I visited a tool-hire firm whose customers lay large porcelain tiles in shops and showrooms. Two people carry each tile and kneel to set it. The firm wants a mobile tile-laying manipulator: a small hand-guided crane on wheels with a vacuum gripper, so that one person can do the job standing.

They want the first ten on hire before the spring season, then 40 a year. Branch mechanics will repair them, so ordinary spares matter. They will pay about €9,000 each, which leaves us about €5,000 to build one.

What they need:

- Tiles 450 to 940 mm square, 10 mm thick and up, to 30 kg. One hire mixes light and heavy tiles.
- 250 kg of tiles carried aboard.
- A tile's centre set down at least 0.8 m ahead of the foremost wheel.
- Hands never lower than 0.6 m, and never more than 150 N at the gripper.
- It must stand with 30 kg at full reach and no tiles aboard.
- Vacuum good for twice the load. If power fails or a hose parts, the tile stays held and can still be set down.
- If a tile is let go or lost, nothing may fly up. The gripper rises only on command, at 0.3 m/s at most.
- Foot gaps under moving parts to ISO 13854.
- Ceilings are 2.5 m. Under them it must come apart for the van without tools.
- The van's ramp is 0.85 m wide between its kerbs.
- At most 170 kg without tiles or other loads, as one person pushes it.
- Site sockets are shared, so it runs on 12 V from its own battery, 100 W at most, and charges overnight from 230 V.

Expect cement dust, wet floors and rough handling in the van.

## Design

**What hangs on the arm**

A 30 kg tile, a gripper of about 15 kg, and about 4 kg of trolley and hook block make 49 kg, or 481 N. Two cases govern: that load at full reach to one side with no tiles aboard, and the moment a tile is let go, when 294 N of balance has nothing to balance.

**Decisions**

1. **Water balances the tile.** An electric hoist lifting 45 kg at 0.25 m/s needs 45 × 9.81 × 0.25 = 110 W before losses, more than the whole supply. A spring balancer set for 30 kg is 245 N wrong with a 5 kg tile. Two 15 l cans in a cage give a kilogram per litre, cost little and leave the axes without motors.

2. **One rope, two falls on each side.** With a single fall, running the trolley out its 1.47 m would lift the tile 1.47 m. Here the rope passes over two trolley sheaves round the hook block and ends at the rail's tip, so the tile stays level. The cage also hangs on two falls, so equal masses balance. Each fall carries about (30 + 18) × 9.81 / 2 = 235 N. The 3 mm stainless rope breaks at about 4.7 kN and ends in swaged eyes. The sheaves bend it at 64 / 3 = 21 diameters.

3. **A governor catches the balance.** Holding back 294 N by hand breaks the 150 N limit.
   - A bought governor on the cage is driven by a pinion of 30 mm radius in a rack. Its brake holds 30 N m / 0.03 m = 1,000 N. Its centrifugal brake works at 80 rpm, which is 0.25 m/s.
   - A freewheel always lets the cage rise, so a tile can be set down without power.
   - The brake opens only with the rise button held and either good vacuum, or the valve at release and the return sensor over the rack.
   - The cage's sheave floats 135 mm on two gas springs, so the empty gripper can be pressed on to any tile in the stack. In return, the empty gripper climbs up to 135 mm by itself, damped, once a tile is gone.

4. **Stops limit the swing.** The ramp keeps the frame to 590 mm, because turned castors reach about 750 mm. At full reach the hook is 0.92 m aside at 30°, but 0.48 m at 15°. The wheels stand only 0.22 m aside when they trail inward. Outriggers would have to be folded for nearly every tile, and ballast adds to the push. Fixed pegs therefore end the slew at 15° each way. Two acetal shoes hold the jib where it is left.

5. **A column in three parts.** The post turns in two 32012 taper roller bearings. The load's moment is 481 × 1.84 = 885 N m; the cage behind the mast more than offsets the jib's own weight. In the spindle's 59 mm neck, bored 44.45, that gives 885,000 / 13,700 = 65 MPa. The mast slips over the post and the jib's hub over the mast, each with one hitch pin. Open slots in the mast head let the jib lift off with its rope reeved.

6. **An enclosed aluminium rail.** A 63.5 mm square tube, slit below, keeps dust off the wheels. The same section in steel would weigh 14 kg instead of 5, at a mean radius of 1.1 m. At the front saddle screw, 481 N × 0.97 m / 15,000 mm³ = 31 MPa. The loaded rail sags, which pulls the trolley outward with about 14 N; a sprung plunger and rolling friction hold it with about 17 N, but a floor slope of 0.4° undoes that: the spring must be stiffer.

7. **Four cups on sliding arms.** With the arms on the diagonals, the cups cover 386 mm square when drawn in and 584 mm when out. At the alarm's −54 kPa a cup with a 100 mm sealing circle holds 424 N. Four give 5.8 times 30 kg. One alone would give only 1.4, so no cup has a cock: all four must seal before a tile can rise, and drawn in they fit the smallest. A non-return valve on the gripper keeps the vacuum if the hose to it parts. Release takes two hands: one lifts a latch, the other turns the handwheel.

8. **The tile stand.** With the stack's centre at x = 562, the front cross bearer takes 2,450 × 358 / 478 = 1,835 N. Its 28.6 × 1.5 tube sees 917 N × 95 mm / 1,314 mm³ = 66 MPa.

9. **Hose and lead that part below the mast.** They climb the far side of the mast to 1.5 m, clear of the crank of the winch that lashes the gripper for wheeling, and run inside the mast from there. Before the mast is lifted, the hose parts at a coupling by its foot and the lead at a socket on the box. Coils follow the trolley and hook. Relays do the logic, so a branch can trace a fault with a meter.

**Making forty a year**

- Frame, mast, jib, cage and stand: S235 tube and laser-cut plate, bent, welded and powder coated. There is no tooling to pay off.
- Bearing seats in the housing: finish-bored after welding.
- Sheaves, track wheels and bushes: turned acetal. Two hundred sheaves a year do not pay for a mould.
- Rail and cup arms: stock aluminium tube, slotted.
- Bought: castors, bearings, guide rail, governor, gas springs, winch, pump, valves, cups, battery and charger.

**Putting it together**

1. Weld the frame; fit castors, the equipped box and the stand.
2. Set the slew bearing's play on the bench, then bolt it to the deck.
3. Pin on the mast with its guide rail, rack and winch, then the jib.
4. Hang the rail, run in the trolley and close the tip.
5. Fit cage, governor, float and cans; reeve the rope.
6. Hook on the gripper and set the rope's length on the lower clip. Swage the tail ferrule before anything is lifted.
7. Leak-test, trim with water and proof-load at 150%, with 15 kg of iron added to the cage: full cans balance only 30 kg, and a heavier load sinks to the floor.

The lid opens with four screws. A worn rope is cut out and a new one swaged in.

**Check against the brief**

- 30 kg load: in the jib, highest where its gussets end, (481 N × 1.67 m + 80 N m of own weight + 35 N m from the rope) / 11,900 mm³ = 77 MPa, under S235's 235. The frame's side tubes see about as much in front of the deck, and more with the jib aside; proof load to be tested.
- Tiles 450 to 940 mm: met on open floor. The arms span 573 mm, so a 450 mm tile fits no corner, and a wall only with two arms swung 20° aside: 67 + 280 sin 25° + 30 cos 25° = 213 mm, under 225.
- 250 kg aboard: the stand bears it, at 66 MPa in the front cross bearer, but the gripper clears a stack of only 120 mm. That is 12 × 20.3 = 244 kg of 940 mm tiles, just short, and 12 × 4.7 = 56 kg in a stack of 450 mm ones: missed. The twelfth 10 mm tile of a full stack clears by too little as the jib sags, and must be tilted about 1° by hand, which is 16 mm over its width. A gripper 25 mm shorter must clear it, with the return sensor tripping as much sooner; the cage has 50 mm to spare at the top, and the upper handwheel stays at 0.69 m.
- Reach: met, 0.95 m ahead of the foremost wheel or pedal, and 0.89 m at the ends of the swing.
- Hand height: met while laying, 0.71 m at the upper handwheel with a tile on the floor. Missed by the lamp switch and charging inlet, at 0.37 and 0.33 m, by both mast couplings and by the spare side post in its clips. All must go above 0.6 m, with new ways for their hose and leads. With the gripper at the stand the water tap is at 0.58 m, so its knob stands on a stem, at 0.63 m. With a tile hanging over the stand the cage is up to 130 mm lower and the knob at 0.50 m, which misses: the water must be trimmed before the lift, or with the tile lowered beyond the stand.
- Hand force: to be tested, with the water trimmed to each weight of tile, since 15 kg too much takes 147 N by itself. Pressing down on the float is estimated at 50 to 100 N; slewing at the shortest radius takes 20 / 0.37 = 54 N.
- Standing at full reach: to be tested, and the weakest point. A side pull of about 117 N on the gripper is estimated to lift a wheel. The pegs must narrow the swing until that takes well over 150 N. A tile must never be dragged past the slew stop.
- Vacuum factor of two: met, at 5.8 with 30 kg on the four cups. One bad seal stops the lift.
- Tile held without power or supply hose: by the non-return valve; to be tested. Missed if a hose beyond that valve parts, such as a cup's or the gauge's, which vents all four. Diagonal pairs of cups need circuits of their own, each with such a valve, a grip valve and an alarm switch; one pair holds 2.9 times 30 kg.
- Rise on command: missed over the float's 135 mm, which the empty gripper climbs by itself on the damped springs. Beyond that it rises only with the button held, at 0.25 m/s by the governor's rating; both speeds to be tested. A one-way catch must hold the springs in until the button frees them with the valve at release, and the brake must stay on until they are out, since the two speeds add up.
- Foot gap: not shown. The cage's floor is 126 mm over the tread pads when the cage meets its buffer. The buffer's rubber is 4.5 mm thick at most, so 121 mm are left if it gives altogether, against 120, and nothing for weld tolerances. Cage posts 5 mm shorter must raise the floor.
- 2.5 m ceiling: met. The jib lifts off at 2,262 + 193 = 2,455 mm and the mast at 2,170 + 295 = 2,465 mm, which leaves 35 mm or more for an uneven floor. A carry handle on top of the jib would leave 7 mm, and a post 30 mm longer 5 mm.
- Apart without tools: missed. Jib and mast are only pinned, but the rope keeps cage and jib tied together, and the mast lifts off with the 18 kg cage still on it. Pins must let the cage off first.
- Ramp: met, 0.75 m with the castors turned out. The side post's socket overhangs the kerb, 0.53 m up.
- Mass: the pieces add up to about 153 kg without water and battery. With the 6 kg battery that is 159, under 170; to be weighed. Full cans make 189, and must come off before a push unless the firm counts water as a load.
- 12 V, 100 W: pump 60, lamps 15 and brake 10 W make 85 W and leave 15 W for relays, sensor and the float's catch; to be measured. Lamps of 30 W would reach the limit before those are counted.
- Overnight charging: 22 Ah / 6 A = 3.7 h, and the slow end of the charge; to be tested. A full day's work isn't shown: 264 Wh last 3 h at most at 85 W, so the pump's running time must be measured and the battery sized to it.
- €5,000: not costed, which must be done before release. Water balance, unpowered axes, stock sections and catalogue parts serve it.
- Ordinary spares: mostly, but a maker must be found for the governor.
- Ten before spring: not planned; redrawing, tests and the governor's delivery need dates.
- Dust, wet and the van: the box's vent slots let dust and splashes in beside the 230 V charger, and need hooded filters. Rough handling is to be tested.

Overall length is 2,465 mm, over cage and tip ring.

The model that follows has none of the changes that are still called for above. Next:

1. Work out the swing; draw and test it with catch, shorter gripper, paired cups and the cage's pins before release.
2. Draw the others.
3. Ask the firm if 120 mm stacks and hand-laid corners will do, and if water counts as a load.

design.py (build123d, millimetres) builds the pieces and their assembly, and ends with product, the parts list, where each made piece names the folder of its shop programs. Its other words: bodies: what moves as one, the first standing still; joins: how the copies of a body hold; joints: a tree, each at 0 in the pose drawn; stops: copies that meet at the end of a range; couples: gears, screws, belts and cables; rolls: how it runs on the floor; cables: drawn only; order: each copy with the way it comes from, and how far; show: about six seconds of the product at work; along: threaded on before the wire is fixed; carries: the load of its use; yearly: how many are made in a year; spec: the ratings, loads, sizes and flows of such a product; tools: tool points with their payload. Part 1 of 5:

FILE: design.py
"""Mobile tile-laying manipulator: a hand-guided, counterweighted jib crane on castors, with a four-cup vacuum gripper.

The mast stands at x = y = 0 and the jib points along +x. One wire rope carries the gripper and the water cage on two
falls each, so that they balance at equal mass and the tile stays level while the trolley runs. The gripper can always be
pushed down; beyond a short float it rises only while a button on its ring is held, and no faster than a governor on the cage lets it.
"""
import math

from build123d import *


INCH = 25.4
PX, NX, PY, NY, UP, DOWN = (1, 0, 0), (-1, 0, 0), (0, 1, 0), (0, -1, 0), (0, 0, 1), (0, 0, -1)
SIDES = (-1, 1)

# Sheet and plate as stocked, and the inside radius that each is bent to
SKIN, THIN, LIGHT, SHEET, PLATE, THICK, FLANGE, SLAB, BLOCK = 1.21, 1.9, 2.66, 3.04, 4.76, 6.35, 9.53, 12.7, 19.05
BEND_R = {SKIN: 1.5, THIN: 2, LIGHT: 3, SHEET: 3.5, PLATE: 5, THICK: 8}
RUBBER = 3
PITCH = {3: 0.5, 4: 0.7, 5: 0.8, 6: 1, 8: 1.25, 10: 1.5, 12: 1.75, 16: 2}
CLEAR = {3: 3.4, 4: 4.5, 5: 5.5, 6: 6.6, 8: 9, 10: 11, 12: 13.5}
WASHER = {6: (6.4, 12, 1.6), 8: (8.4, 16, 1.6), 10: (10.5, 20, 2), 12: (13, 24, 2.5)}  # ISO 7089
WIDE_WASHER = (5.3, 15, 1.2)  # DIN 9021
G18, G14 = (9.73, 0.907), (13.16, 1.337)  # pipe threads G1/8 and G1/4: diameter, pitch
SLEEVE_D, SLEEVE_WALL, LUG_SLEEVE_WALL, SPACER_D, SPACER_WALL = 0.625 * INCH, 3.5, 2.5, 0.375 * INCH, 2  # spacer tubes
VENT_HOLE = 4.5  # lets the air out of closed tubes while they are welded

# Frame
FRAME_X0, FRAME_X1, FRAME_HALF, FRAME_TOP = -330, 835, 295, 210
FRAME_W, FRAME_H, FRAME_WALL = 1.25 * INCH, 2.25 * INCH, 2
FRAME_Z0, FRAME_MID = FRAME_TOP - FRAME_H, FRAME_TOP - FRAME_H / 2
SIDE_Y, SIDE_L = FRAME_HALF - FRAME_W / 2, FRAME_X1 - FRAME_X0 - 2 * THIN
CROSS_L = 2 * (FRAME_HALF - FRAME_W)
REAR_TUBE_X, FRONT_TUBE_X = FRAME_X0 + THIN + FRAME_H / 2, FRAME_X1 - THIN - FRAME_W / 2
DECK_X0, DECK_X1 = -105, 140
LOOP_XS, LOOP_L, LOOP_H = (-203, 396), 192, 60  # for the forks of a pallet truck
TREAD_PAD, TREAD_Y = (50, 62), 212
CASTOR_XS, CASTOR_Y = (0, 778), 265
CASTOR_PLATE, CASTOR_HOLES, CASTOR_PLATE_T = (105, 80), (80, 60), 4  # the usual top plate of a 125 mm castor
CASTOR_TOP, CASTOR_TRAIL, WHEEL_D, FORK_HALF = FRAME_Z0 - FLANGE, 41, 125, 22.5
AXLE_DROP = CASTOR_TOP - WHEEL_D / 2

# Slew bearing in the mast's foot: two 32012 taper roller bearings, back to back
# The frame is narrow, so fixed pegs end the swing where the machine still stands with 30 kg at full reach and no tiles aboard.
SLEW = 15
TAPER_BORE, TAPER_D, TAPER_W, TAPER_CUP_W = 60, 95, 23, 17.5
CONE_SEAT, CUP_SEAT = TAPER_BORE - 0.02, TAPER_D - 0.02  # g6, for the load turns with the cones, and N7
SEAL_BORE, SEAL_W = 70, 10
HOUSING_D, HOUSING_BORE, HOUSING_L, HOUSING_Z = 4.25 * INCH, 3.5 * INCH, 150, 116
HOUSING_TOP = HOUSING_Z + HOUSING_L
FOOT_D, FOOT_CIRCLE = 190, 160
DUST_RING_H = 8
SPINDLE_Z, SPINDLE_BORE, SPINDLE_THREAD = HOUSING_Z - 15, 1.75 * INCH, (55, 2)
POST_D, POST_WALL, POST_Z, POST_L = 3.5 * INCH, 4, 281, 924
PEG_D, PEG_L, PEG_SLEEVE = INCH, 104, (40, 24)
FINGER_Z, FINGER_HALF, FINGER_L = 286, 24, 68
STOP_R = (HOUSING_D + PEG_D) / 2 + 0.05  # the pegs are welded along the housing
STOP_ANGLE = 180 - SLEW - math.degrees(math.asin((FINGER_HALF + PEG_SLEEVE[0] / 2) / STOP_R))
# Two shoes, keyed to the pegs, drag on the post with 20 N m at 500 N a screw, so that the jib stays where it is left
DRAG_Z, DRAG_GAP, DRAG_SCREW_X, DRAG_EAR, DISC_SPRINGS = 302, 2, 61, (54, 69, 17), (6.2, 12.5, 3.4)
FOOT_COUPLING = (5, -92, 265)

# Mast
# Post, mast and hub are cold-drawn tube, EN 10305-2, and their rings and bushes are turned to suit each batch of it.
# The jib comes off with its rope reeved, by a lift of 193, and the mast by a lift of 295: both under a ceiling of 2.5 m.
MAST_D, MAST_WALL, MAST_Z, MAST_TOP = 4.5 * INCH, 3, 910, 2170
MAST_R = MAST_D / 2
MAST_PIN_D, MAST_PIN_Z, HEAD_PIN_D, HEAD_PIN_Z, CLIP_AT = 16, 934, 12, 2038, 1.7
PIN_PLAY = 0.5  # in the holes of the two hitch pins, for the coat and the drilling
POST_RING_ZS, POST_RING_H = (965, 1170), 25
MAST_SEAT_D, MAST_SEAT_FLAT = 118, 35  # the mast stands on it; its flat clears the back panel over the whole swing
ROPE_WAY, MAST_WEB_H = 14, 114  # the rope's holes in the jib and its open slots in the mast
ARM_ZS, GUIDE_ARM = (948, 1368, 1848), (1.375 * INCH, INCH)
GUIDE_X, GUIDE_Z, GUIDE_L, GUIDE_END, GUIDE_PITCH = -128, 853, 1090, 35, 60
GUIDE_W, GUIDE_H, GUIDE_SINK = 23, 22, 9  # profile rail, size 25
GUIDE_STOP_ZS = (ARM_ZS[0], GUIDE_Z + GUIDE_L - GUIDE_END)
CARRIAGE_Z, CARRIAGE, CARRIAGE_HOLES = 1186, (36, 70, 105), (57, 45)
BUFFER_D, BUFFER_H, BUMPER_SEAT = 20, 12, 6
WINCH_X, WINCH_Z0, WINCH_Z1, WINCH_HALF = 90, 1064, 1248, 43
WINCH_BOLTS = [(-18, 1081), (18, 1081), (0, 1233)]
DRUM, DRUM_D, PINION, CRANK_END = (157, 1172), 128, (111, 1106), (200, 1228)
LUG_Y, LUG_X1, LUG_Z, LUG_H, LUG_BOLT_X = 40, 143, 945, 1.75 * INCH, 126
LUG_ROOT, LUG_MITRE = math.sqrt(MAST_R ** 2 - (LUG_Y + PLATE / 2) ** 2), 48
HANDLE_W, HANDLE_L, HANDLE_LEAN, HANDLE_X, HANDLE_Z = 1.25 * INCH, 288, 3.5, 94, 921
HANDLE_BOLTS = (0, 24), (-6, 272)  # across and along the handle: one in the lug, one in the winch's bracket
LAMP_TOP, LAMP_CHEEK, LAMP_PIVOT, LAMP_TILT, COUPLING = 1921, 55, (129, 1886), 22, (86, 0)
LAMP_GUARD_Z, LAMP_GUARD_X1, LAMP_GUARD_W = 1808, 110, 80
MAST_HOSE_Z, ELBOW_REACH = 1864, 84
# Hose and lead run up outside, on the far side and clear of the crank, and come off with the mast: they part at the foot coupling and at a socket on the box.
LEAD_EYE_ANGLE, LEAD_EYE_ZS, SPLITTER_Z, SPLITTER_ASIDE, MAST_ENTRY_Z = 135, (1000, 1320), 1370, -7, 1500
RISER_X, PLUG_L, BUTTON_PLUG = 22, 50, (112, 22, 1939)

# Jib and rail
ROPE_D, ROPE_Z = 3, 2070
RAIL, RAIL_WALL, RAIL_SLOT, RAIL_X0, RAIL_L, RAIL_TOP = 2.5 * INCH, 4.76, 18, 198, 1790, 2173
RAIL_CORNER = 5.5
FORK_GAP = RAIL + 0.6  # inside the welded forks that slip over the rail once they are coated
RAIL_X1, RAIL_Z0, RAIL_MID = RAIL_X0 + RAIL_L, RAIL_TOP - RAIL, RAIL_TOP - RAIL / 2
HANGER_W, HANGER_T, HANGER_XS = 1.5 * INCH, 0.5625 * INCH, (285, 315)
JIB, JIB_WALL, JIB_TAIL, JIB_END = 2.375 * INCH, 3, -345, 848
JIB_Z0 = RAIL_TOP + HANGER_T
JIB_MID, JIB_TOP = JIB_Z0 + JIB / 2, JIB_Z0 + JIB
HUB_D, HUB_WALL, HUB_Z, HUB_TOP = 5.25 * INCH, 3.2, 1987, 2252
HUB_R, BUSH_D, BUSH_BORE, TOP_BUSH_SEAT = HUB_D / 2, 126.7, 114.8, 30
TOP_BUSH_Z, NECK_BUSH_Z = MAST_TOP - TOP_BUSH_SEAT, HUB_Z - 10
BUSH_SCREW_ANGLES, BUSH_SCREW_ZS = (45, 135), (2000, 2185)  # on the far side
ROPE_BOSS, ROPE_BOSS_Z = (25, 48), 2081
COPE_X = 59  # where the sawn ends of jib and tail lie before they are coped to the hub
GUSSET_Y, GUSSET_X1, GUSSET_Z0 = 17.5, 165, 2058
CARRY_X, CARRY_L, CARRY_H, CARRY_D, CARRY_R = 362, 125, 48, 0.375 * INCH, 20
TAIL_BOX, TAIL_BOX_WALL, TAIL_BOX_X, TAIL_BOX_Z = (3.75 * INCH, 1.5 * INCH), INCH / 8, -217, 1995
TAIL_SHEAVE_X, TAIL_EYE_X, EYE_RING, CLIP_ZS = -223, -331, (24, 6), (2111, 2076)
# The rope's tail is a swaged eye round a thimble. The ferrule carries the load; the two clips, saddles on the live strand, hold the length while it is set and then tie down the dead end.
THIMBLE_BORE, THIMBLE_L, THIMBLE_GROOVE, THIMBLE_T, THIMBLE_GAP = 13, 21, 4, 1.2, 0.5  # DIN 6899 B, for 3 mm rope
THIMBLE_Z, THIMBLE_ANGLE = JIB_Z0 - sum(EYE_RING) - THIMBLE_BORE / 2, math.degrees(math.asin(THIMBLE_BORE / (2 * THIMBLE_L - THIMBLE_BORE)))
FERRULE_L, TAIL_FERRULE_Z, DEAD_END = 12, 2124, 25
EYE_OUT = MAST_R + EYE_RING[0] / 2 + EYE_RING[1]  # the middle of such a ring on the mast
SADDLE_X, SADDLE_L, SADDLE_PLATE, SADDLE_SCREWS = 801, 100, (174, 76), 71
STOP_XS, STOP_BLOCK, STOP_SCREW_ZS = (238, 1972), (INCH, 2 * INCH), (RAIL_MID - 14, RAIL_MID + 14)
STRAP_W, STRAP_Z0, STRAP_TOP = INCH, 2090, 2210
TIP_W, TIP_Z0, ANCHOR_X, FERRULE_X, EYE_R = 36, 2056, 1970, 1940, (SLEEVE_D + ROPE_D) / 2 + 0.2

# Sheaves, 21 rope diameters across, each on a 6001-2RS bearing
SHEAVE_R, SHEAVE_D, SHEAVE_W, GROOVE_R, GROOVE_FLARE = 32, 72, 14, 2, 15
BALL_BORE, BALL_D, BALL_W, BALL_RING = 12, 28, 8, 17.1
CIRCLIP_Z, CIRCLIP_GROOVE, CIRCLIP_T = (SHEAVE_W + BALL_W) / 2, (29.4, 1.3), 1.2  # DIN 472 for a 28 bore
CHEEK_GAP = 1.25 * INCH
SHEAVE_Z, SPACER_L, CHEEK_PLAY = ROPE_Z - SHEAVE_R, 11.6, 0.5  # what goes between two cheeks leaves room for their coat

# Trolley and hook block
TROLLEY_X, TROLLEY_L, TROLLEY_Z0, TROLLEY_TOP = 562, 238, 1978, 2081
TROLLEY_TIES = [(-110, 0), (110, 0), (0, -40)]  # about the line of the sheaves
# A round pin keeps each fall in its groove where it leaves the sheave. The falls touch nothing until they are 25 degrees off plumb along the rail.
KEEPER_PIN_D, KEEPER_GAP = 0.25 * INCH, ROPE_D / 2
KEEPER_PINS = [(side * (2 * SHEAVE_R - SHEAVE_D / 2 - KEEPER_GAP - KEEPER_PIN_D / 2), 0) for side in SIDES]
TRACK_WHEEL_D, TRACK_AXLES, TRACK_BEARING_Y, CARRIER_NOSE, CARRIER_SCREWS = 52.5, 60, 13, 108, 13
CARRIER_HALF, SLIT_GUIDE_X, SLIT_GUIDE_L, AXLE_THREAD = 15, 98, 18, 11
TRACK_AXLE_Z = RAIL_Z0 + RAIL_WALL + TRACK_WHEEL_D / 2
# A sprung plunger rubs on both side walls of the rail with 25 N. Its 10 N of drag, with 7 from wheels and sheaves, hold the 14 N that 30 kg pull down the sagging rail.
DRAG_BARREL_D, DRAG_BARREL_L, DRAG_BORE, DRAG_SEAT = 16, 46, 10, 8
DRAG_SPRING = dict(wire=1, outer=9, active_coils=10, free_length=37, fitted_length=24.5)
RAIL_INSIDE = RAIL - 2 * RAIL_WALL
DRAG_FLOOR = DRAG_SEAT + (DRAG_BORE - DRAG_SPRING["outer"]) / 2 / math.tan(math.radians(59))  # the spring sits in the drill's cone
DRAG_PLUNGER_L = round(RAIL_INSIDE - DRAG_SEAT - DRAG_SPRING["fitted_length"], 2)
HOOK_SHEAVE_Z, HOOK_CHEEK, HOOK_Z0, HOOK_BASE = 1661, (104, 99), 1598, (1.5 * INCH, 25)
HOOK_TOP, HOOK_WIRE, HOOK_BOWL = 1708, 10, 13

# Lift governor: a pinion on the cage runs in a rack behind the guide rail. Its freewheel lets the cage rise at any time, so a tile can always be set down.
# The other way it drives a spring-applied brake, which holds 1000 N at the rack, and a centrifugal one, which keeps the fall to 0.25 m/s.
RACK, RACK_MODULE, RACK_PINION_TEETH, RACK_X1, RACK_Y0, RACK_END = 17, 1.5, 40, -144, 37, 18
RACK_SCREW_Y, RACK_LUG_L, RACK_LUG_W = 43, 36, 16
RACK_PINION_R = RACK_MODULE * RACK_PINION_TEETH / 2
GOVERNOR_Y, GOVERNOR_Z = RACK_Y0 + RACK - RACK_MODULE + RACK_PINION_R, 1160
GOVERNOR_D, GOVERNOR_L, GOVERNOR_FLANGE, GOVERNOR_SCREWS, GOVERNOR_PLUG = 64, 120, (70, 6), (58, 58), (30, 52)
GOVERNOR_SHAFT, GOVERNOR_KEY = 12, 4  # parallel key DIN 6885
GUARD_HALF, GUARD_DEPTH, GUARD_Y0 = 37, 24, RACK_Y0 + RACK + 2.5  # the guard round the pinion leaves no gap over 4 to the rack

# Counterweight cage: empty, it weighs a kilogram and a half more than the gripper and the hook block, so each litre of water carries a kilogram of tile, which just rises when freed
CARRIAGE_X = GUIDE_X - CARRIAGE[0]
CAGE_X1, CAGE_W, CAGE_L, CAGE_Z0, CAGE_TOP = CARRIAGE_X - THICK, 268, 450, 469, 1086
CAGE_X = CAGE_X1 - CAGE_W / 2
CAGE_RIM, CAGE_SILL, CAGE_POST, BAND_Z, BAND_H = 44, 25, 35, 680, 32
CAGE_POST_Z, CAGE_POST_L = CAGE_Z0 + LIGHT + BEND_R[LIGHT], CAGE_TOP - CAGE_Z0 - 2 * (LIGHT + BEND_R[LIGHT])
CAGE_SHEAVE_X, CAGE_SHEAVE_Z, CAGE_CHEEK_X0, CAGE_CHEEK_TOP, CAGE_CHEEK_Y, CARRIAGE_PLATE_TOP = -294, 1165, -326, 1207, 41, 1245
CAGE_CHEEK_YS = (-CAGE_CHEEK_Y, CAGE_CHEEK_Y + SHEET)
ROOF_WINDOW, ROOF_WINDOW_Y, FLOOR_WINDOW = (210, 118), 117, (130, 140)
ROOF_RIB_H, ROOF_RIB_GAP, ROOF_RIB_RELIEF = 32, 0.5, 4  # the welds close the gap at each end
STRIKER, STRIKER_Z = (30, 22), 1088  # meets the lower buffer with the cage 126 over the tread pads: the foot's gap of ISO 13854, 120, and the rubber's give
COVER_L, COVER_YS, COVER_Z0 = 110, (-70, 49), 1110  # its far side stops short of the governor
COVER_TOP = CAGE_CHEEK_TOP + THICK + THIN
# The cage's sheave floats on two gas springs. A tile's weight draws it up to its stop, as drawn; the empty gripper's does not.
# On the empty return a sensor runs off the rack's lower end and sets the brake, with the cups about 15 over a full stack of twelve.
# From there the float takes them down on to any tile, the last too, with 50 to 100 N, whatever the cans hold.
GAS_D, GAS_ROD_D, GAS_STROKE, GAS_L, GAS_TUBE_L, GAS_STUD, GAS_SPRING_X = 15, 6, 140, 307, 164, 5, 45  # size 6/15
FLOAT, FLOAT_CHEEK_W, FLOAT_PLATE_L, FLOAT_WINDOW = 135, 50, 104, (112, 68)
FLOAT_Z = CAGE_CHEEK_TOP - GAS_L + FLOAT - PLATE
FLOAT_TIE = SHEAVE_D / 2 + KEEPER_GAP + SPACER_D / 2  # so close under the sheave that a slack rope stays in the groove
GAS_SPRINGS = [(side * GAS_SPRING_X, 0) for side in SIDES]
SENSOR_THREAD, SENSOR_L, SENSOR_GAP, SENSOR_TAB_W, SENSOR_TRIP = (12, 1), 35, 2, 24, 20  # it trips 20 before the cage is as drawn, and the cage runs on 10
SENSOR_Y, SENSOR_Z = RACK_Y0 + 7, ARM_ZS[0] - RACK_END - SENSOR_TRIP
KEEPER_SCREWS, KEEPER_RISE, KEEPER_T = (36, 16), 28, 6
CAN, CAN_X, CAN_YS, CAN_NECK_Y, CAN_THREAD = (188, 202, 408), -272, (-85, 118), -56, (60, 6)

# Box and tile stand
BOX_X0, BOX_X1, BOX_HALF, BOX_TOP, BOX_LEDGE, BOX_LIP = 187, 699, 263, 420, 35, 22
BOX_X, BOX_L, BOX_H, BOX_FLOOR = (BOX_X0 + BOX_X1) / 2, BOX_X1 - BOX_X0, BOX_TOP - FRAME_TOP, FRAME_TOP + SKIN
LID_L, LID_SCREWS = BOX_L - 2 * BOX_LEDGE - 1, (330, 502)
VENT_SLOT, VENT_GRID, VENT_Z = (56, 5), (64, 13.5, 3, 8), 309
STAND_TUBE, STAND_WALL, LEG_XS, LEG_Y, BEARER_Y, BEARER_X1 = 1.125 * INCH, 1.5, (204, 682), 245, 150, 800
STAND_TOP = 608
BEARER_Z = STAND_TOP - RUBBER - STAND_TUBE / 2
LEG_Z, LEG_TOP = BOX_FLOOR + FLANGE, BEARER_Z - 1.5 * STAND_TUBE
PANEL_X, PANEL_W, PANEL_Z0, PANEL_TOP, STRIP_W, PANEL_STRIP_L = 58, 380, 566, 904, 24, 255  # the panel stands clear of the post, which leans toward it under load
STRIP_Z0 = STAND_TOP + 12
STRIP_SCREW_ZS = [STRIP_Z0 + PANEL_STRIP_L / 2 + k * 110 for k in (-1, 0, 1)]
SOCKET, SOCKET_WALL, SOCKET_L, SOCKET_AT = 1.375 * INCH, 2.5, 70, (PANEL_X + 22, 627)  # the post stands clear of a tile 1200 long
SOCKET_Z = STAND_TOP - RUBBER - SOCKET_L
TILE_POST_D, TILE_POST_WALL, TILE_POST_L, PLUG_H = 1.125 * INCH, 2.5, 497, 3
GRIP_D, GRIP_L, GRIP_SEAT, GRIP_PIN, GRIP_PIN_DROP = 25, 77, (24, 27), 4, 12
SPARE_AT, SPARE_ANGLE, SPARE_CLIPS, SPARE_RISE, CLIP_T = (766, 36), 8, (170, 420), 18.5, 0.8  # the spare post lies in two clips on the lid
TILE, TILE_T = 940, 10

# Vacuum plant and electrics in the box
BATTERY, BATTERY_AT, BATTERY_POLES, FUSE_REACH = (181, 167, 77), (555, 120), (70, 55), 32
PUMP_AT, PUMP_FEET = (560, -140), (90, 56)
TANK_AT, TANK_D, TANK_L, TANK_FEET = (380, -125), 80, 220, 140
CHARGER_AT, CHARGER, CHARGER_FEET = (320, 160), (150, 80, 45), 110
BOARD_AT, BOARD, BOARD_HOLES, BOARD_T, STANDOFF_H = (290, 50), (130, 70), (120, 60), 2.4, 8
TERMINALS = {"mast": -34, "floor lamp": -7.5, "lamp switch": 4, "pump switch": 16, "pump": 30, "supply": 45}  # along the board's near edge
TERMINAL_Y = -28
LAMP_SWITCH_AT, INLET_AT, EARTH_AT = (610, 365), (280, 330), (250, 215)  # on the far wall and the floor
STOP_HOUSING, STOP_BUTTON_AT, STOP_HOUSING_SCREWS = (52, 44, 70), (178, 860), 40  # behind the back panel's far edge, at a standing hand's height
BOX_HOSE, BOX_LEAD, BOX_STOP_LEAD, GROMMET_HOLE = (-120, 232), (-20, 360), (100, 380), 22
BAR_LAMP, BAR_LAMP_Z, BAR_LAMP_SCREWS = (22, 300, 30), 298, 260

# Gripper
DIAGONALS = (45, 135, 225, 315)
CUP_Z, CUP_D, CUP_H, COLLAR_D = STAND_TOP + TILE_T, 110, 18, 1.25 * INCH
ARM, ARM_WALL, ARM_Z0, ARM_PIVOT, ARM_HEEL, ARM_L, ARM_SET = 2.375 * INCH, 2.5, 656, 95, 25, 302, 4
ARM_MID, ARM_TOP, ARM_CORNER, ARM_SLOTS = ARM_Z0 + ARM / 2, ARM_Z0 + ARM, 3, (10.4, 16.4)
CUP_OUT, CUP_TRAVEL, FRICTION_T = 240, 140, 1
STEM_D, STEM_FLATS, STEM_SLOT_END = 20, 16, 4.5  # the flats key the stem in the lower slot, and one seats its fitting's gasket
STEM_FOOT, STEM_SHOULDER = ARM_Z0 - 0.6 - CUP_Z - CUP_H, ARM_TOP - ARM_WALL - CUP_Z - CUP_H  # the knob clamps the arm's top wall alone
HUB_GAP = ARM + 2 * FRICTION_T
LOW_PLATE, LOW_PLATE_Z, HIGH_PLATE, HIGH_PLATE_Z = 252, ARM_Z0 - FRICTION_T - SHEET, 280, ARM_TOP + FRICTION_T
TIE, STOP_SLEEVE = (48, 113), (0.5 * INCH, 2)
MANIFOLD_D, MANIFOLD_NECK, MANIFOLD_TOP, HUB_WINDOW = 2.75 * INCH, 36, 766, 80
MANIFOLD_FLATS, MANIFOLD_FLAT_DROP = 67, 10  # under the fittings of the cups' hoses; they have no cocks, so that no cup is left to hold a tile alone
SENSE_Z, SENSE_ANGLES = 746, (90, 180)  # ports in the neck for the alarm switch and the gauge, which so read the cups' own vacuum
STUB_R, UPRIGHT_R, UPRIGHT_D, UPRIGHT_WALL, UPRIGHT_HOLE = 64, 146, 0.75 * INCH, 1.5, 12
RING_R, RING_D, RING_WALL, RING_ZS = 186, 1.125 * INCH, 1.2, (846, 1343)
LOW_SPIDER_Z, LOW_SPIDER, TOP_SPIDER_Z, TOP_SPIDER, TAB_END = 768, (80, 122, 50), 1442, (83, 128, 76), 194  # knee, foot, leg's width
TAB_ZS = tuple(z - RING_D / 2 for z in RING_ZS)
GAUGE_D = 40
ROD_D, ROD_Z, ROD_TOP, ROD_BUSH_L = 0.375 * INCH, 806, 1415, 36
DISC_D, DISC_ZS, BOSS_D, BOSS_L = 184, (844, 1320), 1.125 * INCH, 36
CONTROL_TAB_W, CONTROL_TOP, LATCH_R, LATCH_LIFT, RISE_BUTTON_R = 36, RING_ZS[1] + SHEET / 2, 78, 6, 116
HOLD_VALVE_R, HOLD_VALVE_INLET, VALVE_LINE_Z = 88, 60, MANIFOLD_TOP + 20
JOINER_AT, GRIPPER_PLUG_AT = (18.5, 1427), (16, 1409)  # y and z, where hose and lead are tied to the rod bush
EYE_D, EYE_WIRE = 45, 10  # DIN 580, M10
EYE_Z = TOP_SPIDER_Z + EYE_D / 2

RUN = tuple(x - s * (STOP_BLOCK[0] / 2 + BUFFER_H + CARRIER_NOSE) - TROLLEY_X for x, s in zip(STOP_XS, SIDES))
LIFT = (GUIDE_STOP_ZS[0] + BUFFER_D / 2 - STRIKER_Z, STAND_TOP)
TIE_ALONG, TIE_ACROSS = (TIE[1] + TIE[0]) / math.sqrt(2) - ARM_PIVOT, (TIE[1] - TIE[0]) / math.sqrt(2)
SWING = math.degrees(math.acos((ARM / 2 + STOP_SLEEVE[0] / 2) / math.hypot(TIE_ALONG, TIE_ACROSS)) - math.atan2(TIE_ALONG, TIE_ACROSS))  # until an arm meets a stop sleeve

# Turned pieces: outside and inside as (diameter, z), from z = 0 up
TURNED = {
    "housing": ([(HOUSING_D, 0), (HOUSING_D, HOUSING_L)],
                [(TAPER_D + 2, 0), (CUP_SEAT, 1), (CUP_SEAT, TAPER_W), (HOUSING_BORE, TAPER_W), (HOUSING_BORE, HOUSING_L - TAPER_W - SEAL_W),
                 (CUP_SEAT, HOUSING_L - TAPER_W - SEAL_W), (CUP_SEAT, HOUSING_L - 1), (TAPER_D + 2, HOUSING_L)]),
    "spindle": ([(52, 0), (55, 1.5), (55, 19), (58, 19), (CONE_SEAT, 20), (CONE_SEAT, 38), (59, 39), (59, 130), (CONE_SEAT, 132), (CONE_SEAT, 155), (SEAL_BORE - 2, 155),
                 (SEAL_BORE, 157), (SEAL_BORE, 174), (88, 174), (88, POST_Z - SPINDLE_Z), (80.4, POST_Z - SPINDLE_Z), (80.4, 213), (76.4, 215)],
                [(SPINDLE_BORE + 4, 0), (SPINDLE_BORE, 2), (SPINDLE_BORE, 215)]),
    "dust ring": ([(105, 0), (105, DUST_RING_H - 1), (103, DUST_RING_H)], [(SEAL_BORE - 0.08, 0), (SEAL_BORE - 0.08, DUST_RING_H - 0.5), (SEAL_BORE + 0.9, DUST_RING_H)]),
    "post ring": ([(106, 0), (107.8, 0.9), (107.8, POST_RING_H - 3), (104, POST_RING_H)], [(90.6, 0), (89.2, 0.7), (89.2, POST_RING_H - 0.7), (90.6, POST_RING_H)]),
    "top bush": ([(BUSH_D, 0), (BUSH_D, HUB_TOP - TOP_BUSH_Z - 1), (BUSH_D - 2, HUB_TOP - TOP_BUSH_Z)],
                 [(BUSH_BORE + 2, 0), (BUSH_BORE, 1), (BUSH_BORE, TOP_BUSH_SEAT), (104, TOP_BUSH_SEAT), (104, HUB_TOP - TOP_BUSH_Z)]),
    "neck bush": ([(132, 0), (133, 0.5), (133, 10), (BUSH_D, 10), (BUSH_D, 35), (BUSH_D - 2, 36)], [(BUSH_BORE + 3, 0), (BUSH_BORE, 1.5), (BUSH_BORE, 35), (BUSH_BORE + 2, 36)]),
    "sheave": ([(SHEAVE_D - 1, 0), (SHEAVE_D, 0.5), (SHEAVE_D, SHEAVE_W - 0.5), (SHEAVE_D - 1, SHEAVE_W)],
               [(24, 0), (24, 3), (BALL_D - 0.05, 3), (BALL_D - 0.05, SHEAVE_W - 0.5), (BALL_D + 1, SHEAVE_W)]),
    "track wheel": ([(TRACK_WHEEL_D - 2, 0), (TRACK_WHEEL_D, 1), (TRACK_WHEEL_D, SHEAVE_W - 1), (TRACK_WHEEL_D - 2, SHEAVE_W)],
                    [(24, 0), (24, 3), (BALL_D - 0.05, 3), (BALL_D - 0.05, SHEAVE_W - 0.5), (BALL_D + 1, SHEAVE_W)]),
    "sheave spacer": ([(15.5, 0), (15.5, SPACER_L), (BALL_BORE, SPACER_L), (BALL_BORE, SPACER_L + 3.3), (BALL_BORE - 0.8, SPACER_L + 3.7)], [(8.5, 0), (8.5, SPACER_L + 3.7)]),
    "slit guide": ([(RAIL_SLOT - 2, 0), (RAIL_SLOT - 1, 0.5), (RAIL_SLOT - 1, SLIT_GUIDE_L)], [(CLEAR[5], 0), (CLEAR[5], SLIT_GUIDE_L)]),
    "drag barrel": ([(DRAG_BARREL_D - 2, 0), (DRAG_BARREL_D - 0.2, 0.9), (DRAG_BARREL_D - 0.2, DRAG_BARREL_L - 0.5), (DRAG_BARREL_D - 1.2, DRAG_BARREL_L)], []),
    "drag plunger": ([(DRAG_BORE - 1.2, 0), (DRAG_BORE - 0.2, 0.5), (DRAG_BORE - 0.2, DRAG_PLUNGER_L - 0.5), (DRAG_BORE - 1.2, DRAG_PLUNGER_L)], []),
    "wheel spacer": ([(15.5, 0), (15.5, TRACK_BEARING_Y - SLAB / 2)], [(12.3, 0), (12.3, TRACK_BEARING_Y - SLAB / 2)]),
    "wheel axle": ([(BALL_BORE - 1, 0), (BALL_BORE, 0.5), (BALL_BORE, 2 * (TRACK_BEARING_Y + BALL_W) - 0.7), (BALL_BORE - 1, 2 * (TRACK_BEARING_Y + BALL_W) - 0.2)], []),
    "handwheel boss": ([(28, 0), (28, BOSS_L - 1), (26, BOSS_L)], [(10.8, 0), (9.7, 0.55), (9.7, BOSS_L)]),
    "rod bush": ([(17.5, 0), (18.5, 0.5), (18.5, ROD_BUSH_L)], [(10.8, 0), (9.7, 0.55), (9.7, 14), (8.5, 14.4), (8.5, ROD_BUSH_L - 18), (10, ROD_BUSH_L - 18), (10, ROD_BUSH_L)]),
    "manifold": ([(MANIFOLD_D - 2.5, 0), (MANIFOLD_D - 0.5, 1), (MANIFOLD_D - 0.5, HUB_GAP - 2), (MANIFOLD_D - 4.5, HUB_GAP), (MANIFOLD_NECK, HUB_GAP),
                  (MANIFOLD_NECK, MANIFOLD_TOP - ARM_Z0), (MANIFOLD_NECK - 2, MANIFOLD_TOP - ARM_Z0 + 1)], []),
    "cup stem": ([(30, 0), (31, 0.5), (31, STEM_FOOT), (STEM_D, STEM_FOOT), (STEM_D, STEM_SHOULDER), (10, STEM_SHOULDER), (10, 107), (8, 108)], []),
    "post grip": ([(23, 0), (GRIP_SEAT[0] + 0.08, 1.5), (GRIP_SEAT[0] + 0.08, 25), (GRIP_D, 25), (GRIP_D, 24 + GRIP_L), (GRIP_D - 2, 25 + GRIP_L)], []),
}
SENSE_PORT, SENSE_PASSAGE = 8, 4
PASSAGE, MAIN_PASSAGE, CUP_PORT, STEM_PORT, VALVE_PORT, HOSE_PORT, MANIFOLD_THREAD = 6, 9, 11, 7.8, 13, 10, 15  # bores, and depths of threads
STEM_PORT_Z, MANIFOLD_PORT_Z, MANIFOLD_SCREWS = ARM_MID - CUP_Z - CUP_H, ARM_MID - ARM_Z0 + FRICTION_T, 22


# ---- Sketches and features that many pieces share

def at(x, y, z, axis=UP, across=None):
    """A place whose z lies along axis and whose x lies along across."""
    return Location(Plane((x, y, z), x_dir=across or (PY if abs(axis[0]) == 1 else PX), z_dir=axis))


def polar(r, angle):
    return r * math.cos(math.radians(angle)), r * math.sin(math.radians(angle))


def grid(size):
    """The corners of a rectangle about the origin."""
    return [(i * size[0] / 2, j * size[1] / 2) for i in SIDES for j in SIDES]


def box_section(w, h, wall, r=None):
    """Rectangular tube; steel tube has corners of twice its wall."""
    r = r or 2 * wall
    with BuildSketch() as section:
        RectangleRounded(w, h, r)
        RectangleRounded(w - 2 * wall, h - 2 * wall, r - wall, mode=Mode.SUBTRACT)
    return section.sketch


def ring_section(d, bore):
    with BuildSketch() as section:
        Circle(d / 2)
        Circle(bore / 2, mode=Mode.SUBTRACT)
    return section.sketch


def outline(*corners):
    """A polygon through (x, y) or (x, y, radius)."""
    with BuildSketch() as shape:
        with BuildLine():
            Polyline(*[c[:2] for c in corners], close=True)
        make_face()
        for x, y, radius in (c for c in corners if len(c) > 2):
            fillet(shape.vertices().sort_by_distance((x, y, 0))[0], radius)
    face = shape.face()
    return Sketch([face if face.normal_at().Z > 0 else -face])


def folded(middle, t):
    """The section of a bent sheet whose middle runs through these points."""
    points = [Vector(p) for p in middle]
    ways = [(b - a).normalized() for a, b in zip(points, points[1:])]
    faces = []
    for side in SIDES:
        corners = []
        for point, before, after in zip(points, [ways[0], *ways], [*ways, ways[-1]]):
            corner = point + Vector(UP).cross(before + after) * (side * t / 2 / (1 + before.dot(after)))
            turn = before.cross(after).Z * side
            corners.append((corner.X, corner.Y) + ((BEND_R[t] + t * (turn < 0),) if abs(turn) > 1e-6 else ()))
        faces.append(corners)
    return outline(*faces[0], *faces[1][::-1])


def channel(width, depth, t):
    """A bent U, by its outside sizes, with its web on y = 0."""
    half = (width - t) / 2
    return folded([(-half, depth), (-half, t / 2), (half, t / 2), (half, depth)], t)


def half_section(outside, inside=()):
    """The half section of a round piece, from (diameter, z) lists, for a revolve about z."""
    inside = inside or [(0, outside[0][1]), (0, outside[-1][1])]
    return Plane.XZ * outline(*[(d / 2, z) for d, z in [*outside, *inside[::-1]]])


def rod(d, start, way, length, mode=Mode.ADD):
    with Locations(Location(Plane(start, z_dir=way))):
        Cylinder(d / 2, length, align=(Align.CENTER, Align.CENTER, Align.MIN), mode=mode)


def brick(xs, ys, zs, mode=Mode.ADD):
    with Locations((sum(xs) / 2, sum(ys) / 2, sum(zs) / 2)):
        Box(*(abs(b - a) for a, b in (xs, ys, zs)), mode=mode)


def hole(d, start, way, depth):
    rod(d, start, way, depth, Mode.SUBTRACT)


def drilled(d, start, way, depth):
    """A blind hole that ends in the drill's point."""
    point = d / 2 / math.tan(math.radians(59))
    plane = Plane(start, z_dir=way)
    revolve(plane.location * half_section([(d, 0), (d, depth)], [(0, 0), (0, depth + point)]), Axis(start, way), mode=Mode.SUBTRACT)


def tapped(d, start, way, depth, pitch=None):
    """A blind thread at its major diameter, over a core hole three pitches deeper."""
    pitch = pitch or PITCH[d]
    drilled(round(d - pitch, 1), start, way, depth + 3 * pitch)
    hole(d, start, way, depth)


def holes(d, points):
    """Holes right through, along z."""
    with Locations(*points):
        Hole(d / 2)


def hexagon(flats, start, way, length, mode=Mode.ADD):
    with BuildSketch() as section:
        RegularPolygon(flats / 2, 6, major_radius=False)
    extrude(Plane(start, z_dir=way) * section.sketch, length, mode=mode)


def four_flats(across, turn, z0, z1):
    """Flats round the z axis, the first of them facing the angle turn."""
    with Locations((0, 0, (z0 + z1) / 2)), PolarLocations(across, 4, turn):
        Box(across, 2 * across, z1 - z0, mode=Mode.SUBTRACT)


def slot_outline(length, width, centre=(0, 0)):
    with BuildSketch() as shape:
        with Locations(centre):
            SlotOverall(length, width)
    return shape.sketch


def rectangle(w, h, r=0, centre=(0, 0)):
    with BuildSketch() as shape:
        with Locations(centre):
            RectangleRounded(w, h, r) if r else Rectangle(w, h)
    return shape.sketch


def star(d, lobes, scallop):
    """The outline of a star knob."""
    with BuildSketch() as shape:
        Circle(d / 2)
        with PolarLocations(d / 2 + scallop / 2, lobes):
            Circle(scallop, mode=Mode.SUBTRACT)
        fillet(shape.vertices(), scallop / 3)
    return shape.sketch


# ---- Frame

FOOT_BOLTS = [polar(FOOT_CIRCLE / 2, 30 + 60 * k) for k in range(6)]


def make_side_tube():
    with BuildPart() as tube:
        extrude(box_section(FRAME_W, FRAME_H, FRAME_WALL), SIDE_L)
        hole(VENT_HOLE, (0, -FRAME_H / 2, SIDE_L / 2), PY, FRAME_WALL)
    return tube.part


def make_cross_tube():
    with BuildPart() as tube:
        extrude(box_section(FRAME_W, FRAME_H, FRAME_WALL), CROSS_L)
        hole(VENT_HOLE, (-FRAME_W / 2, 0, CROSS_L / 2), PX, FRAME_WALL)
    return tube.part


def make_box_bearer():
    with BuildPart() as tube:
        extrude(box_section(FRAME_W, FRAME_H, FRAME_WALL), CROSS_L)
        for side in SIDES:
            hole(CLEAR[8], (0, -FRAME_H / 2, CROSS_L / 2 + side * LEG_Y), PY, FRAME_H)
            hole(20, (0, FRAME_H / 2, CROSS_L / 2 + side * LEG_Y), NY, FRAME_WALL)  # lets the bolt's head through
    return tube.part


def make_tube_cap():
    with BuildPart() as cap:
        extrude(rectangle(FRAME_W, FRAME_H, 2 * FRAME_WALL), THIN)
    return cap.part


def make_deck():
    """Top face at z = 0, about the mast's axis."""
    with BuildPart() as deck:
        web = Plane(((DECK_X0 + DECK_X1) / 2, 0, 0), x_dir=PX, z_dir=PY)
        extrude(web * channel(DECK_X1 - DECK_X0, FRAME_H - 2, THICK), CROSS_L / 2, both=True)
        holes(HOUSING_D + 0.7, [(0, 0)])
        holes(CLEAR[12], FOOT_BOLTS)
    return deck.part


def make_castor_pad():
    with BuildPart() as pad:
        extrude(rectangle(*CASTOR_PLATE, 8), FLANGE)
        holes(8, grid(CASTOR_HOLES))
    return pad.part


def make_fork_loop():
    with BuildPart() as loop:
        extrude(Plane.XZ * channel(LOOP_L, LOOP_H, PLATE), FRAME_W / 2 - 2, both=True)
    return loop.part


def make_tread_pad():
    with BuildPart() as pad:
        extrude(rectangle(*TREAD_PAD, 3), RUBBER)
    return pad.part


# ---- Slew bearing and post

def make_bearing_housing():
    with BuildPart() as housing:
        revolve(half_section(*TURNED["housing"]), Axis.Z)
    return housing.part


def make_housing_flange():
    with BuildPart() as flange:
        extrude(ring_section(FOOT_D, HOUSING_D + 0.3), FLANGE)
        holes(CLEAR[12], FOOT_BOLTS)
    return flange.part


def make_stop_peg():
    with BuildPart() as peg:
        rod(PEG_D, (0, 0, 0), UP, PEG_L)
    return peg.part


def make_peg_sleeve():
    with BuildPart() as sleeve:
        extrude(ring_section(PEG_SLEEVE[0], PEG_D - 0.5), PEG_SLEEVE[1])
    return sleeve.part


def make_drag_shoe():
    """Half a collar, with an ear for a screw at each end and a notch for its peg."""
    root, end, high = DRAG_EAR
    with BuildPart() as shoe:
        rod(2 * STOP_R, (0, 0, 0), UP, BLOCK)
        brick((-root, root), (DRAG_GAP / 2, STOP_R), (0, BLOCK), Mode.INTERSECT)
        brick((-end, end), (DRAG_GAP / 2, high), (0, BLOCK))
        holes(POST_D, [(0, 0)])
        extrude(Rot(Z=STOP_ANGLE) * slot_outline(2 * PEG_D, PEG_D + 0.2, (STOP_R + PEG_D / 2 - 1, 0)), BLOCK, mode=Mode.SUBTRACT)
        for side in SIDES:
            hole(CLEAR[6], (side * DRAG_SCREW_X, high, BLOCK / 2), NY, high)
    return shoe.part


def make_grease_shield():
    """Turns with the spindle, and closes the housing's foot to a narrow gap."""
    with BuildPart() as shield:
        extrude(ring_section(TAPER_D + 1, SPINDLE_THREAD[0] + 0.3), SKIN)
    return shield.part


def make_dust_ring():
    with BuildPart() as ring:
        revolve(half_section(*TURNED["dust ring"]), Axis.Z)
    return ring.part


def make_spindle():  # hollow, so that the post drains
    with BuildPart() as spindle:
        revolve(half_section(*TURNED["spindle"]), Axis.Z)
    return spindle.part


def make_post():
    with BuildPart() as post:
        extrude(ring_section(POST_D, POST_D - 2 * POST_WALL), POST_L)
        hole(MAST_PIN_D + PIN_PLAY, (0, -POST_D / 2, MAST_PIN_Z + PIN_PLAY / 2 - POST_Z), PY, POST_D)
    return post.part


def make_post_ring():
    with BuildPart() as ring:
        revolve(half_section(*TURNED["post ring"]), Axis.Z)
    return ring.part


def make_mast_seat():
    """A horseshoe round the post."""
    with BuildPart() as seat:
        extrude(ring_section(MAST_SEAT_D, POST_D + 0.1), THICK)
        brick((MAST_SEAT_FLAT, MAST_SEAT_D), (-MAST_SEAT_D, MAST_SEAT_D), (0, THICK), Mode.SUBTRACT)
        brick((0, MAST_SEAT_D), (-32, 32), (0, THICK), Mode.SUBTRACT)
    return seat.part


def make_stop_finger():
    with BuildPart() as finger:
        extrude(outline((20, -FINGER_HALF), (FINGER_L, -FINGER_HALF, 4), (FINGER_L, FINGER_HALF, 4), (20, FINGER_HALF)), SLAB)
        holes(POST_D, [(0, 0)])
    return finger.part


# ---- Mast

def make_mast():
    with BuildPart() as mast:
        extrude(ring_section(MAST_D, MAST_D - 2 * MAST_WALL), MAST_TOP - MAST_Z)
        hole(MAST_PIN_D + PIN_PLAY, (0, -MAST_R, MAST_PIN_Z + PIN_PLAY / 2 - MAST_Z), PY, MAST_D)
        hole(HEAD_PIN_D + 2 * PIN_PLAY, (-MAST_R, 0, HEAD_PIN_Z - MAST_Z), PX, MAST_D)
        extrude(Plane((0, 0, MAST_TOP - MAST_Z), x_dir=UP, z_dir=PX) * slot_outline(2 * (MAST_TOP - ROPE_Z) + ROPE_WAY, ROPE_WAY), MAST_R, both=True, mode=Mode.SUBTRACT)
        hole(GROMMET_HOLE, (MAST_R, 0, MAST_HOSE_Z - MAST_Z), NX, 10)
        hole(GROMMET_HOLE, (*polar(MAST_R, LEAD_EYE_ANGLE), MAST_ENTRY_Z - MAST_Z), (*polar(-1, LEAD_EYE_ANGLE), 0), 10)
    return mast.part


def make_mast_web():
    """Closes one half of the slotted mast head, which bears the jib's thrust."""
    with BuildPart() as web:
        extrude(rectangle(2 * math.sqrt((MAST_R - MAST_WALL) ** 2 - (ROPE_WAY / 2 + SHEET) ** 2), MAST_WEB_H), SHEET)
    return web.part


def make_rack_lug():
    """Reaches from a guide arm's side round the carriage; its wide hole lets the mesh be set."""
    back, arm, near, far = RACK_X1 + RACK_LUG_L, GUIDE_ARM[1] / 2, RACK_SCREW_Y - RACK_LUG_W / 2, RACK_SCREW_Y + RACK_LUG_W / 2
    with BuildPart() as lug:
        extrude(outline((GUIDE_X + 2, arm), (back, arm), (back, far), (RACK_X1, far), (RACK_X1, near), (GUIDE_X + 2, near, 4)), SLAB)
        hole(CLEAR[6], (back, RACK_SCREW_Y, SLAB / 2), NX, RACK_LUG_L)
    return lug.part


def make_guide_arm():
    with BuildPart() as arm:
        extrude(rectangle(*GUIDE_ARM), -GUIDE_X - MAST_R)
        tapped(6, (0, 0, 0), UP, 16)
    return arm.part


def make_winch_bracket():
    """Web on z = 0; x lies across the mast and y along it."""
    width = 2 * (LUG_Y + PLATE)
    with BuildPart() as bracket:
        extrude(Plane.XZ * channel(width, WINCH_X - math.sqrt(MAST_R ** 2 - LUG_Y ** 2), PLATE), (WINCH_Z1 - WINCH_Z0) / 2, both=True)
        holes(CLEAR[10], [(y, (WINCH_Z0 + WINCH_Z1) / 2 - z) for y, z in WINCH_BOLTS])
        x, z = handle_point(*HANDLE_BOLTS[1])
        hole(CLEAR[6], (-width / 2, (WINCH_Z0 + WINCH_Z1) / 2 - z, WINCH_X - x), PX, PLATE)
    return bracket.part

def handle_point(across, along):
    """(x, z) of a point on the slew handle."""
    lean = math.radians(HANDLE_LEAN)
    return HANDLE_X + across * math.cos(lean) - along * math.sin(lean), HANDLE_Z + across * math.sin(lean) + along * math.cos(lean)


def make_mast_lug():
    """Flat bar along x, mitred to lie on the mast."""
    slant = math.tan(math.radians(LUG_MITRE)) * PLATE / 2
    with BuildPart() as lug:
        extrude(outline((LUG_ROOT + slant, -PLATE / 2), (LUG_X1, -PLATE / 2), (LUG_X1, PLATE / 2), (LUG_ROOT - slant, PLATE / 2)), LUG_H / 2, both=True)
        hole(CLEAR[10], (LUG_BOLT_X, -PLATE / 2, 0), PY, PLATE)
        x, z = handle_point(*HANDLE_BOLTS[0])
        hole(CLEAR[6], (x, -PLATE / 2, LUG_Z - z), PY, PLATE)
    return lug.part


def make_lug_sleeve():
    with BuildPart() as sleeve:
        extrude(ring_section(SLEEVE_D, SLEEVE_D - 2 * LUG_SLEEVE_WALL), 2 * LUG_Y - 0.2)
    return sleeve.part


def make_slew_handle():
    with BuildPart() as handle:
        extrude(box_section(HANDLE_W, HANDLE_W, STAND_WALL), HANDLE_L)
        for x, z in HANDLE_BOLTS:
            hole(CLEAR[6], (x, -HANDLE_W / 2, z), PY, HANDLE_W)
            hole(12, (x, -HANDLE_W / 2, z), PY, STAND_WALL)  # lets the screw's head through
    return handle.part


def make_hose_hook():
    """Caps the slew handle and holds the hose when the gripper is off."""
    with BuildPart() as hook:
        extrude(Plane.XZ * folded([(HANDLE_W / 2, THIN / 2), (-HANDLE_W / 2 - 6, THIN / 2), (4, 47), (36, 24)], THIN), HANDLE_W / 2, both=True)
    return hook.part


def make_lamp_bracket():
    """Top face at z = 0, about the mast's axis."""
    bend = SHEET + BEND_R[SHEET]
    with BuildPart() as bracket:
        extrude(Plane((-10, 0, 0), x_dir=NY, z_dir=PX) * channel(MAST_D + 2 * SHEET, LAMP_CHEEK, SHEET), 152)
        brick((-10, 32), (-HUB_R, HUB_R), (0, -bend - 3), Mode.SUBTRACT)
        brick((120, 142), (-HUB_R, HUB_R), (0, -bend - 3), Mode.SUBTRACT)
        hole(MAST_D + 0.5, (0, 0, 0), DOWN, SHEET)
        holes(12.5, [COUPLING])
        hole(CLEAR[6], (LAMP_PIVOT[0], -HUB_R, LAMP_PIVOT[1] - LAMP_TOP), PY, HUB_D)
    return bracket.part


def make_lamp_guard():
    """A shelf under the lamp, about the mast's axis."""
    half = LAMP_GUARD_W / 2
    with BuildPart() as guard:
        extrude(outline((0, -half), (LAMP_GUARD_X1, -half, 8), (LAMP_GUARD_X1, half, 8), (0, half)), SHEET)
        holes(MAST_D, [(0, 0)])
    return guard.part


# ---- Jib

def bush_screw_holes(d, z, depth):
    for angle in BUSH_SCREW_ANGLES:
        hole(d, (*polar(HUB_R, angle), z), (*polar(-1, angle), 0), depth)


def make_hub():
    with BuildPart() as hub:
        extrude(ring_section(HUB_D, HUB_D - 2 * HUB_WALL), HUB_TOP - HUB_Z)
        hole(HEAD_PIN_D + PIN_PLAY, (-HUB_R, 0, HEAD_PIN_Z + PIN_PLAY / 2 - HUB_Z), PX, HUB_D)
        hole(ROPE_WAY, (-HUB_R, 0, ROPE_Z - HUB_Z), PX, HUB_D)
        for z in BUSH_SCREW_ZS:
            bush_screw_holes(6, z - HUB_Z, 5)
    return hub.part


def make_hub_cap():
    with BuildPart() as cap:
        rod(HUB_D, (0, 0, 0), UP, PLATE)
    return cap.part


def make_rope_boss():
    """Backs the hub where the rope enters it."""
    with BuildPart() as boss:
        extrude(rectangle(*ROPE_BOSS, 4), SLAB)
        holes(ROPE_WAY, [(0, ROPE_Z - ROPE_BOSS_Z)])
    return boss.part


def make_top_bush():
    with BuildPart() as bush:
        revolve(half_section(*TURNED["top bush"]), Axis.Z)
        bush_screw_holes(6.2, BUSH_SCREW_ZS[1] - TOP_BUSH_Z, 16)
    return bush.part


def make_neck_bush():
    with BuildPart() as bush:
        revolve(half_section(*TURNED["neck bush"]), Axis.Z)
        bush_screw_holes(6.2, BUSH_SCREW_ZS[0] - NECK_BUSH_Z, 12)
    return bush.part


def make_jib_tube():
    """Along x from the hub's axis, coped to the hub."""
    with BuildPart() as tube:
        extrude(Plane.YZ.offset(COPE_X) * box_section(JIB, JIB, JIB_WALL), JIB_END - COPE_X)
        hole(HUB_D, (0, 0, -JIB), UP, 2 * JIB)
        hole(CLEAR[12], (SADDLE_X, 0, JIB / 2), DOWN, JIB_WALL)
    return tube.part


def make_tail_tube():
    with BuildPart() as tube:
        extrude(Plane.YZ.offset(COPE_X) * box_section(JIB, JIB, JIB_WALL), -JIB_TAIL - THIN - COPE_X)
        hole(HUB_D, (0, 0, -JIB), UP, 2 * JIB)
        hole(VENT_HOLE, (-TAIL_BOX_X, 0, -JIB / 2), UP, JIB_WALL)
    return tube.part


def make_tail_cap():
    with BuildPart() as cap:
        extrude(rectangle(JIB, JIB, 2 * JIB_WALL), THIN)
    return cap.part


GUSSET_X0 = math.sqrt(HUB_R ** 2 - GUSSET_Y ** 2)
GUSSET_RUN, GUSSET_RISE, GUSSET_TOE = GUSSET_X1 - GUSSET_X0, JIB_Z0 - GUSSET_Z0, 8


def make_gusset():
    """From its corner between hub and jib."""
    with BuildPart() as gusset:
        extrude(outline((8, 0), (GUSSET_RUN, 0), (GUSSET_RUN, -GUSSET_TOE), (GUSSET_TOE, -GUSSET_RISE), (0, -GUSSET_RISE), (0, -8)), PLATE)
    return gusset.part


def make_gusset_web():
    with BuildPart() as web:
        extrude(rectangle(128, 2 * GUSSET_Y, centre=(64, 0)), SHEET)
    return web.part


def make_carry_handle():
    with BuildPart() as handle:
        with BuildLine(Plane.XZ):
            FilletPolyline((-CARRY_L / 2, 0), (-CARRY_L / 2, CARRY_H), (CARRY_L / 2, CARRY_H), (CARRY_L / 2, 0), radius=CARRY_R)
        with BuildSketch(Plane((-CARRY_L / 2, 0, 0))):
            Circle(CARRY_D / 2)
        sweep()
    return handle.part


def make_tail_housing():
    with BuildPart() as housing:
        extrude(box_section(*TAIL_BOX, TAIL_BOX_WALL), JIB_Z0 - TAIL_BOX_Z)
        hole(8.5, (TAIL_SHEAVE_X - TAIL_BOX_X, -TAIL_BOX[1] / 2, SHEAVE_Z - TAIL_BOX_Z), PY, TAIL_BOX[1])
        hole(ROPE_WAY, (TAIL_BOX[0] / 2, 0, ROPE_Z - TAIL_BOX_Z), NX, TAIL_BOX_WALL)
    return housing.part


def make_hanger_pad():
    with BuildPart() as pad:
        extrude(Plane.YZ * rectangle(HANGER_W, HANGER_T, centre=(0, HANGER_T / 2)), 32, both=True)
        holes(8, [(x - sum(HANGER_XS) / 2, 0) for x in HANGER_XS])
    return pad.part


# ---- Rail

def make_rail():
    """An enclosed track: square tube, slit along its underside."""
    with BuildPart() as rail:
        extrude(Plane.YZ * box_section(RAIL, RAIL, RAIL_WALL, RAIL_CORNER), RAIL_L)
        brick((0, RAIL_L), (-RAIL_SLOT / 2, RAIL_SLOT / 2), (-RAIL / 2, 0), Mode.SUBTRACT)
        for x in (*HANGER_XS, SADDLE_X - SADDLE_SCREWS, SADDLE_X + SADDLE_SCREWS):
            hole(CLEAR[8], (x - RAIL_X0, 0, RAIL / 2), DOWN, RAIL_WALL)
        for x in STOP_XS:
            for z in STOP_SCREW_ZS:
                hole(CLEAR[6], (x - RAIL_X0, -RAIL / 2, z - RAIL_MID), PY, RAIL)
    return rail.part


def make_saddle():
    """Web on z = 0; it is fitted web up."""
    with BuildPart() as saddle:
        extrude(Plane.YZ * channel(JIB + 1.5 + 2 * PLATE, JIB_TOP + PLATE - RAIL_TOP - FLANGE, PLATE), SADDLE_L / 2, both=True)
        holes(CLEAR[12], [(0, 0)])
    return saddle.part


def make_saddle_plate():
    with BuildPart() as plate:
        extrude(rectangle(*SADDLE_PLATE, 8), FLANGE)
        holes(8, [(side * SADDLE_SCREWS, 0) for side in SIDES])
    return plate.part


def make_rear_strap():
    """y is the height above the rail's middle."""
    half, top, foot = STRAP_W / 2, STRAP_TOP - RAIL_MID, STRAP_Z0 - RAIL_MID
    with BuildPart() as strap:
        extrude(outline((-half, foot, 3), (half, foot, 3), (half, top, 11), (-half, top, 11)), SHEET)
        holes(CLEAR[6], [(0, z - RAIL_MID) for z in STOP_SCREW_ZS])
    return strap.part


def make_rope_guide():
    """About the rope; it ties the two straps together under the rail."""
    right = [(24, -24, 22), (24, STRAP_Z0 - ROPE_Z - 8), (FORK_GAP / 2, STRAP_Z0 - ROPE_Z), (FORK_GAP / 2, RAIL_Z0 - 0.5 - ROPE_Z)]
    with BuildPart() as guide:
        extrude(outline(*right, *[(-c[0], *c[1:]) for c in right[::-1]]), PLATE)
        holes(26, [(0, 0)])
    return guide.part


def make_tip_cheek():
    """About the stop screws, at the rail's middle."""
    back, top, foot = -16, RAIL / 2 + 5, TIP_Z0 - RAIL_MID
    with BuildPart() as cheek:
        extrude(outline((back, top, 4), (back + TIP_W, top, 4), (back + TIP_W, -22), (back + 27, foot, 5), (back, foot, 5)), SHEET)
        holes(CLEAR[6], [(0, z - RAIL_MID) for z in STOP_SCREW_ZS])
        holes(CLEAR[8], [(ANCHOR_X - STOP_XS[1], ROPE_Z - RAIL_MID)])
    return cheek.part


def make_tip_plate():
    with BuildPart() as plate:
        extrude(rectangle(FORK_GAP, RAIL, 4), SHEET)
    return plate.part


def make_anchor_sleeve():
    with BuildPart() as sleeve:
        extrude(ring_section(SLEEVE_D, SLEEVE_D - 2 * SLEEVE_WALL), RAIL)
    return sleeve.part


def make_stop_block():
    """z lies across the rail; the buffer screws into the +x face."""
    length = RAIL_INSIDE - 0.5
    with BuildPart() as block:
        extrude(rectangle(*STOP_BLOCK), length / 2, both=True)
        for side in SIDES:
            for z in STOP_SCREW_ZS:
                tapped(6, (0, z - RAIL_MID, side * length / 2), (0, 0, -side), 15)
        hole(6, (STOP_BLOCK[0] / 2, 0, 0), NX, STOP_BLOCK[0])
    return block.part


# ---- Trolley, sheaves and hook block

def make_carrier():
    """Cut flat, about the line of its axles; the neck hangs through the rail's slit."""
    neck = TROLLEY_TOP - TRACK_AXLE_Z
    right = [(32, neck), (32, -CARRIER_HALF, 8), (CARRIER_NOSE, -CARRIER_HALF, 3), (CARRIER_NOSE, CARRIER_HALF, 3)]
    with BuildPart() as carrier:
        extrude(outline(*right, *[(-c[0], *c[1:]) for c in right[::-1]]), SLAB)
        holes(BALL_BORE + 0.03, [(side * TRACK_AXLES, 0) for side in SIDES])
        holes(DRAG_BARREL_D, [(0, 0)])
        for side in SIDES:
            tapped(8, (side * CARRIER_SCREWS, neck, SLAB / 2), PY, 15)
            tapped(5, (side * SLIT_GUIDE_X, -CARRIER_HALF, SLAB / 2), PY, 11)
    return carrier.part


def make_drag_barrel():
    """Floats in the carrier; its closed end rubs on one wall of the rail, and the plunger in it on the other."""
    with BuildPart() as barrel:
        revolve(half_section(*TURNED["drag barrel"]), Axis.Z)
        drilled(DRAG_BORE, (0, 0, DRAG_BARREL_L), DOWN, DRAG_BARREL_L - DRAG_FLOOR)
    return barrel.part
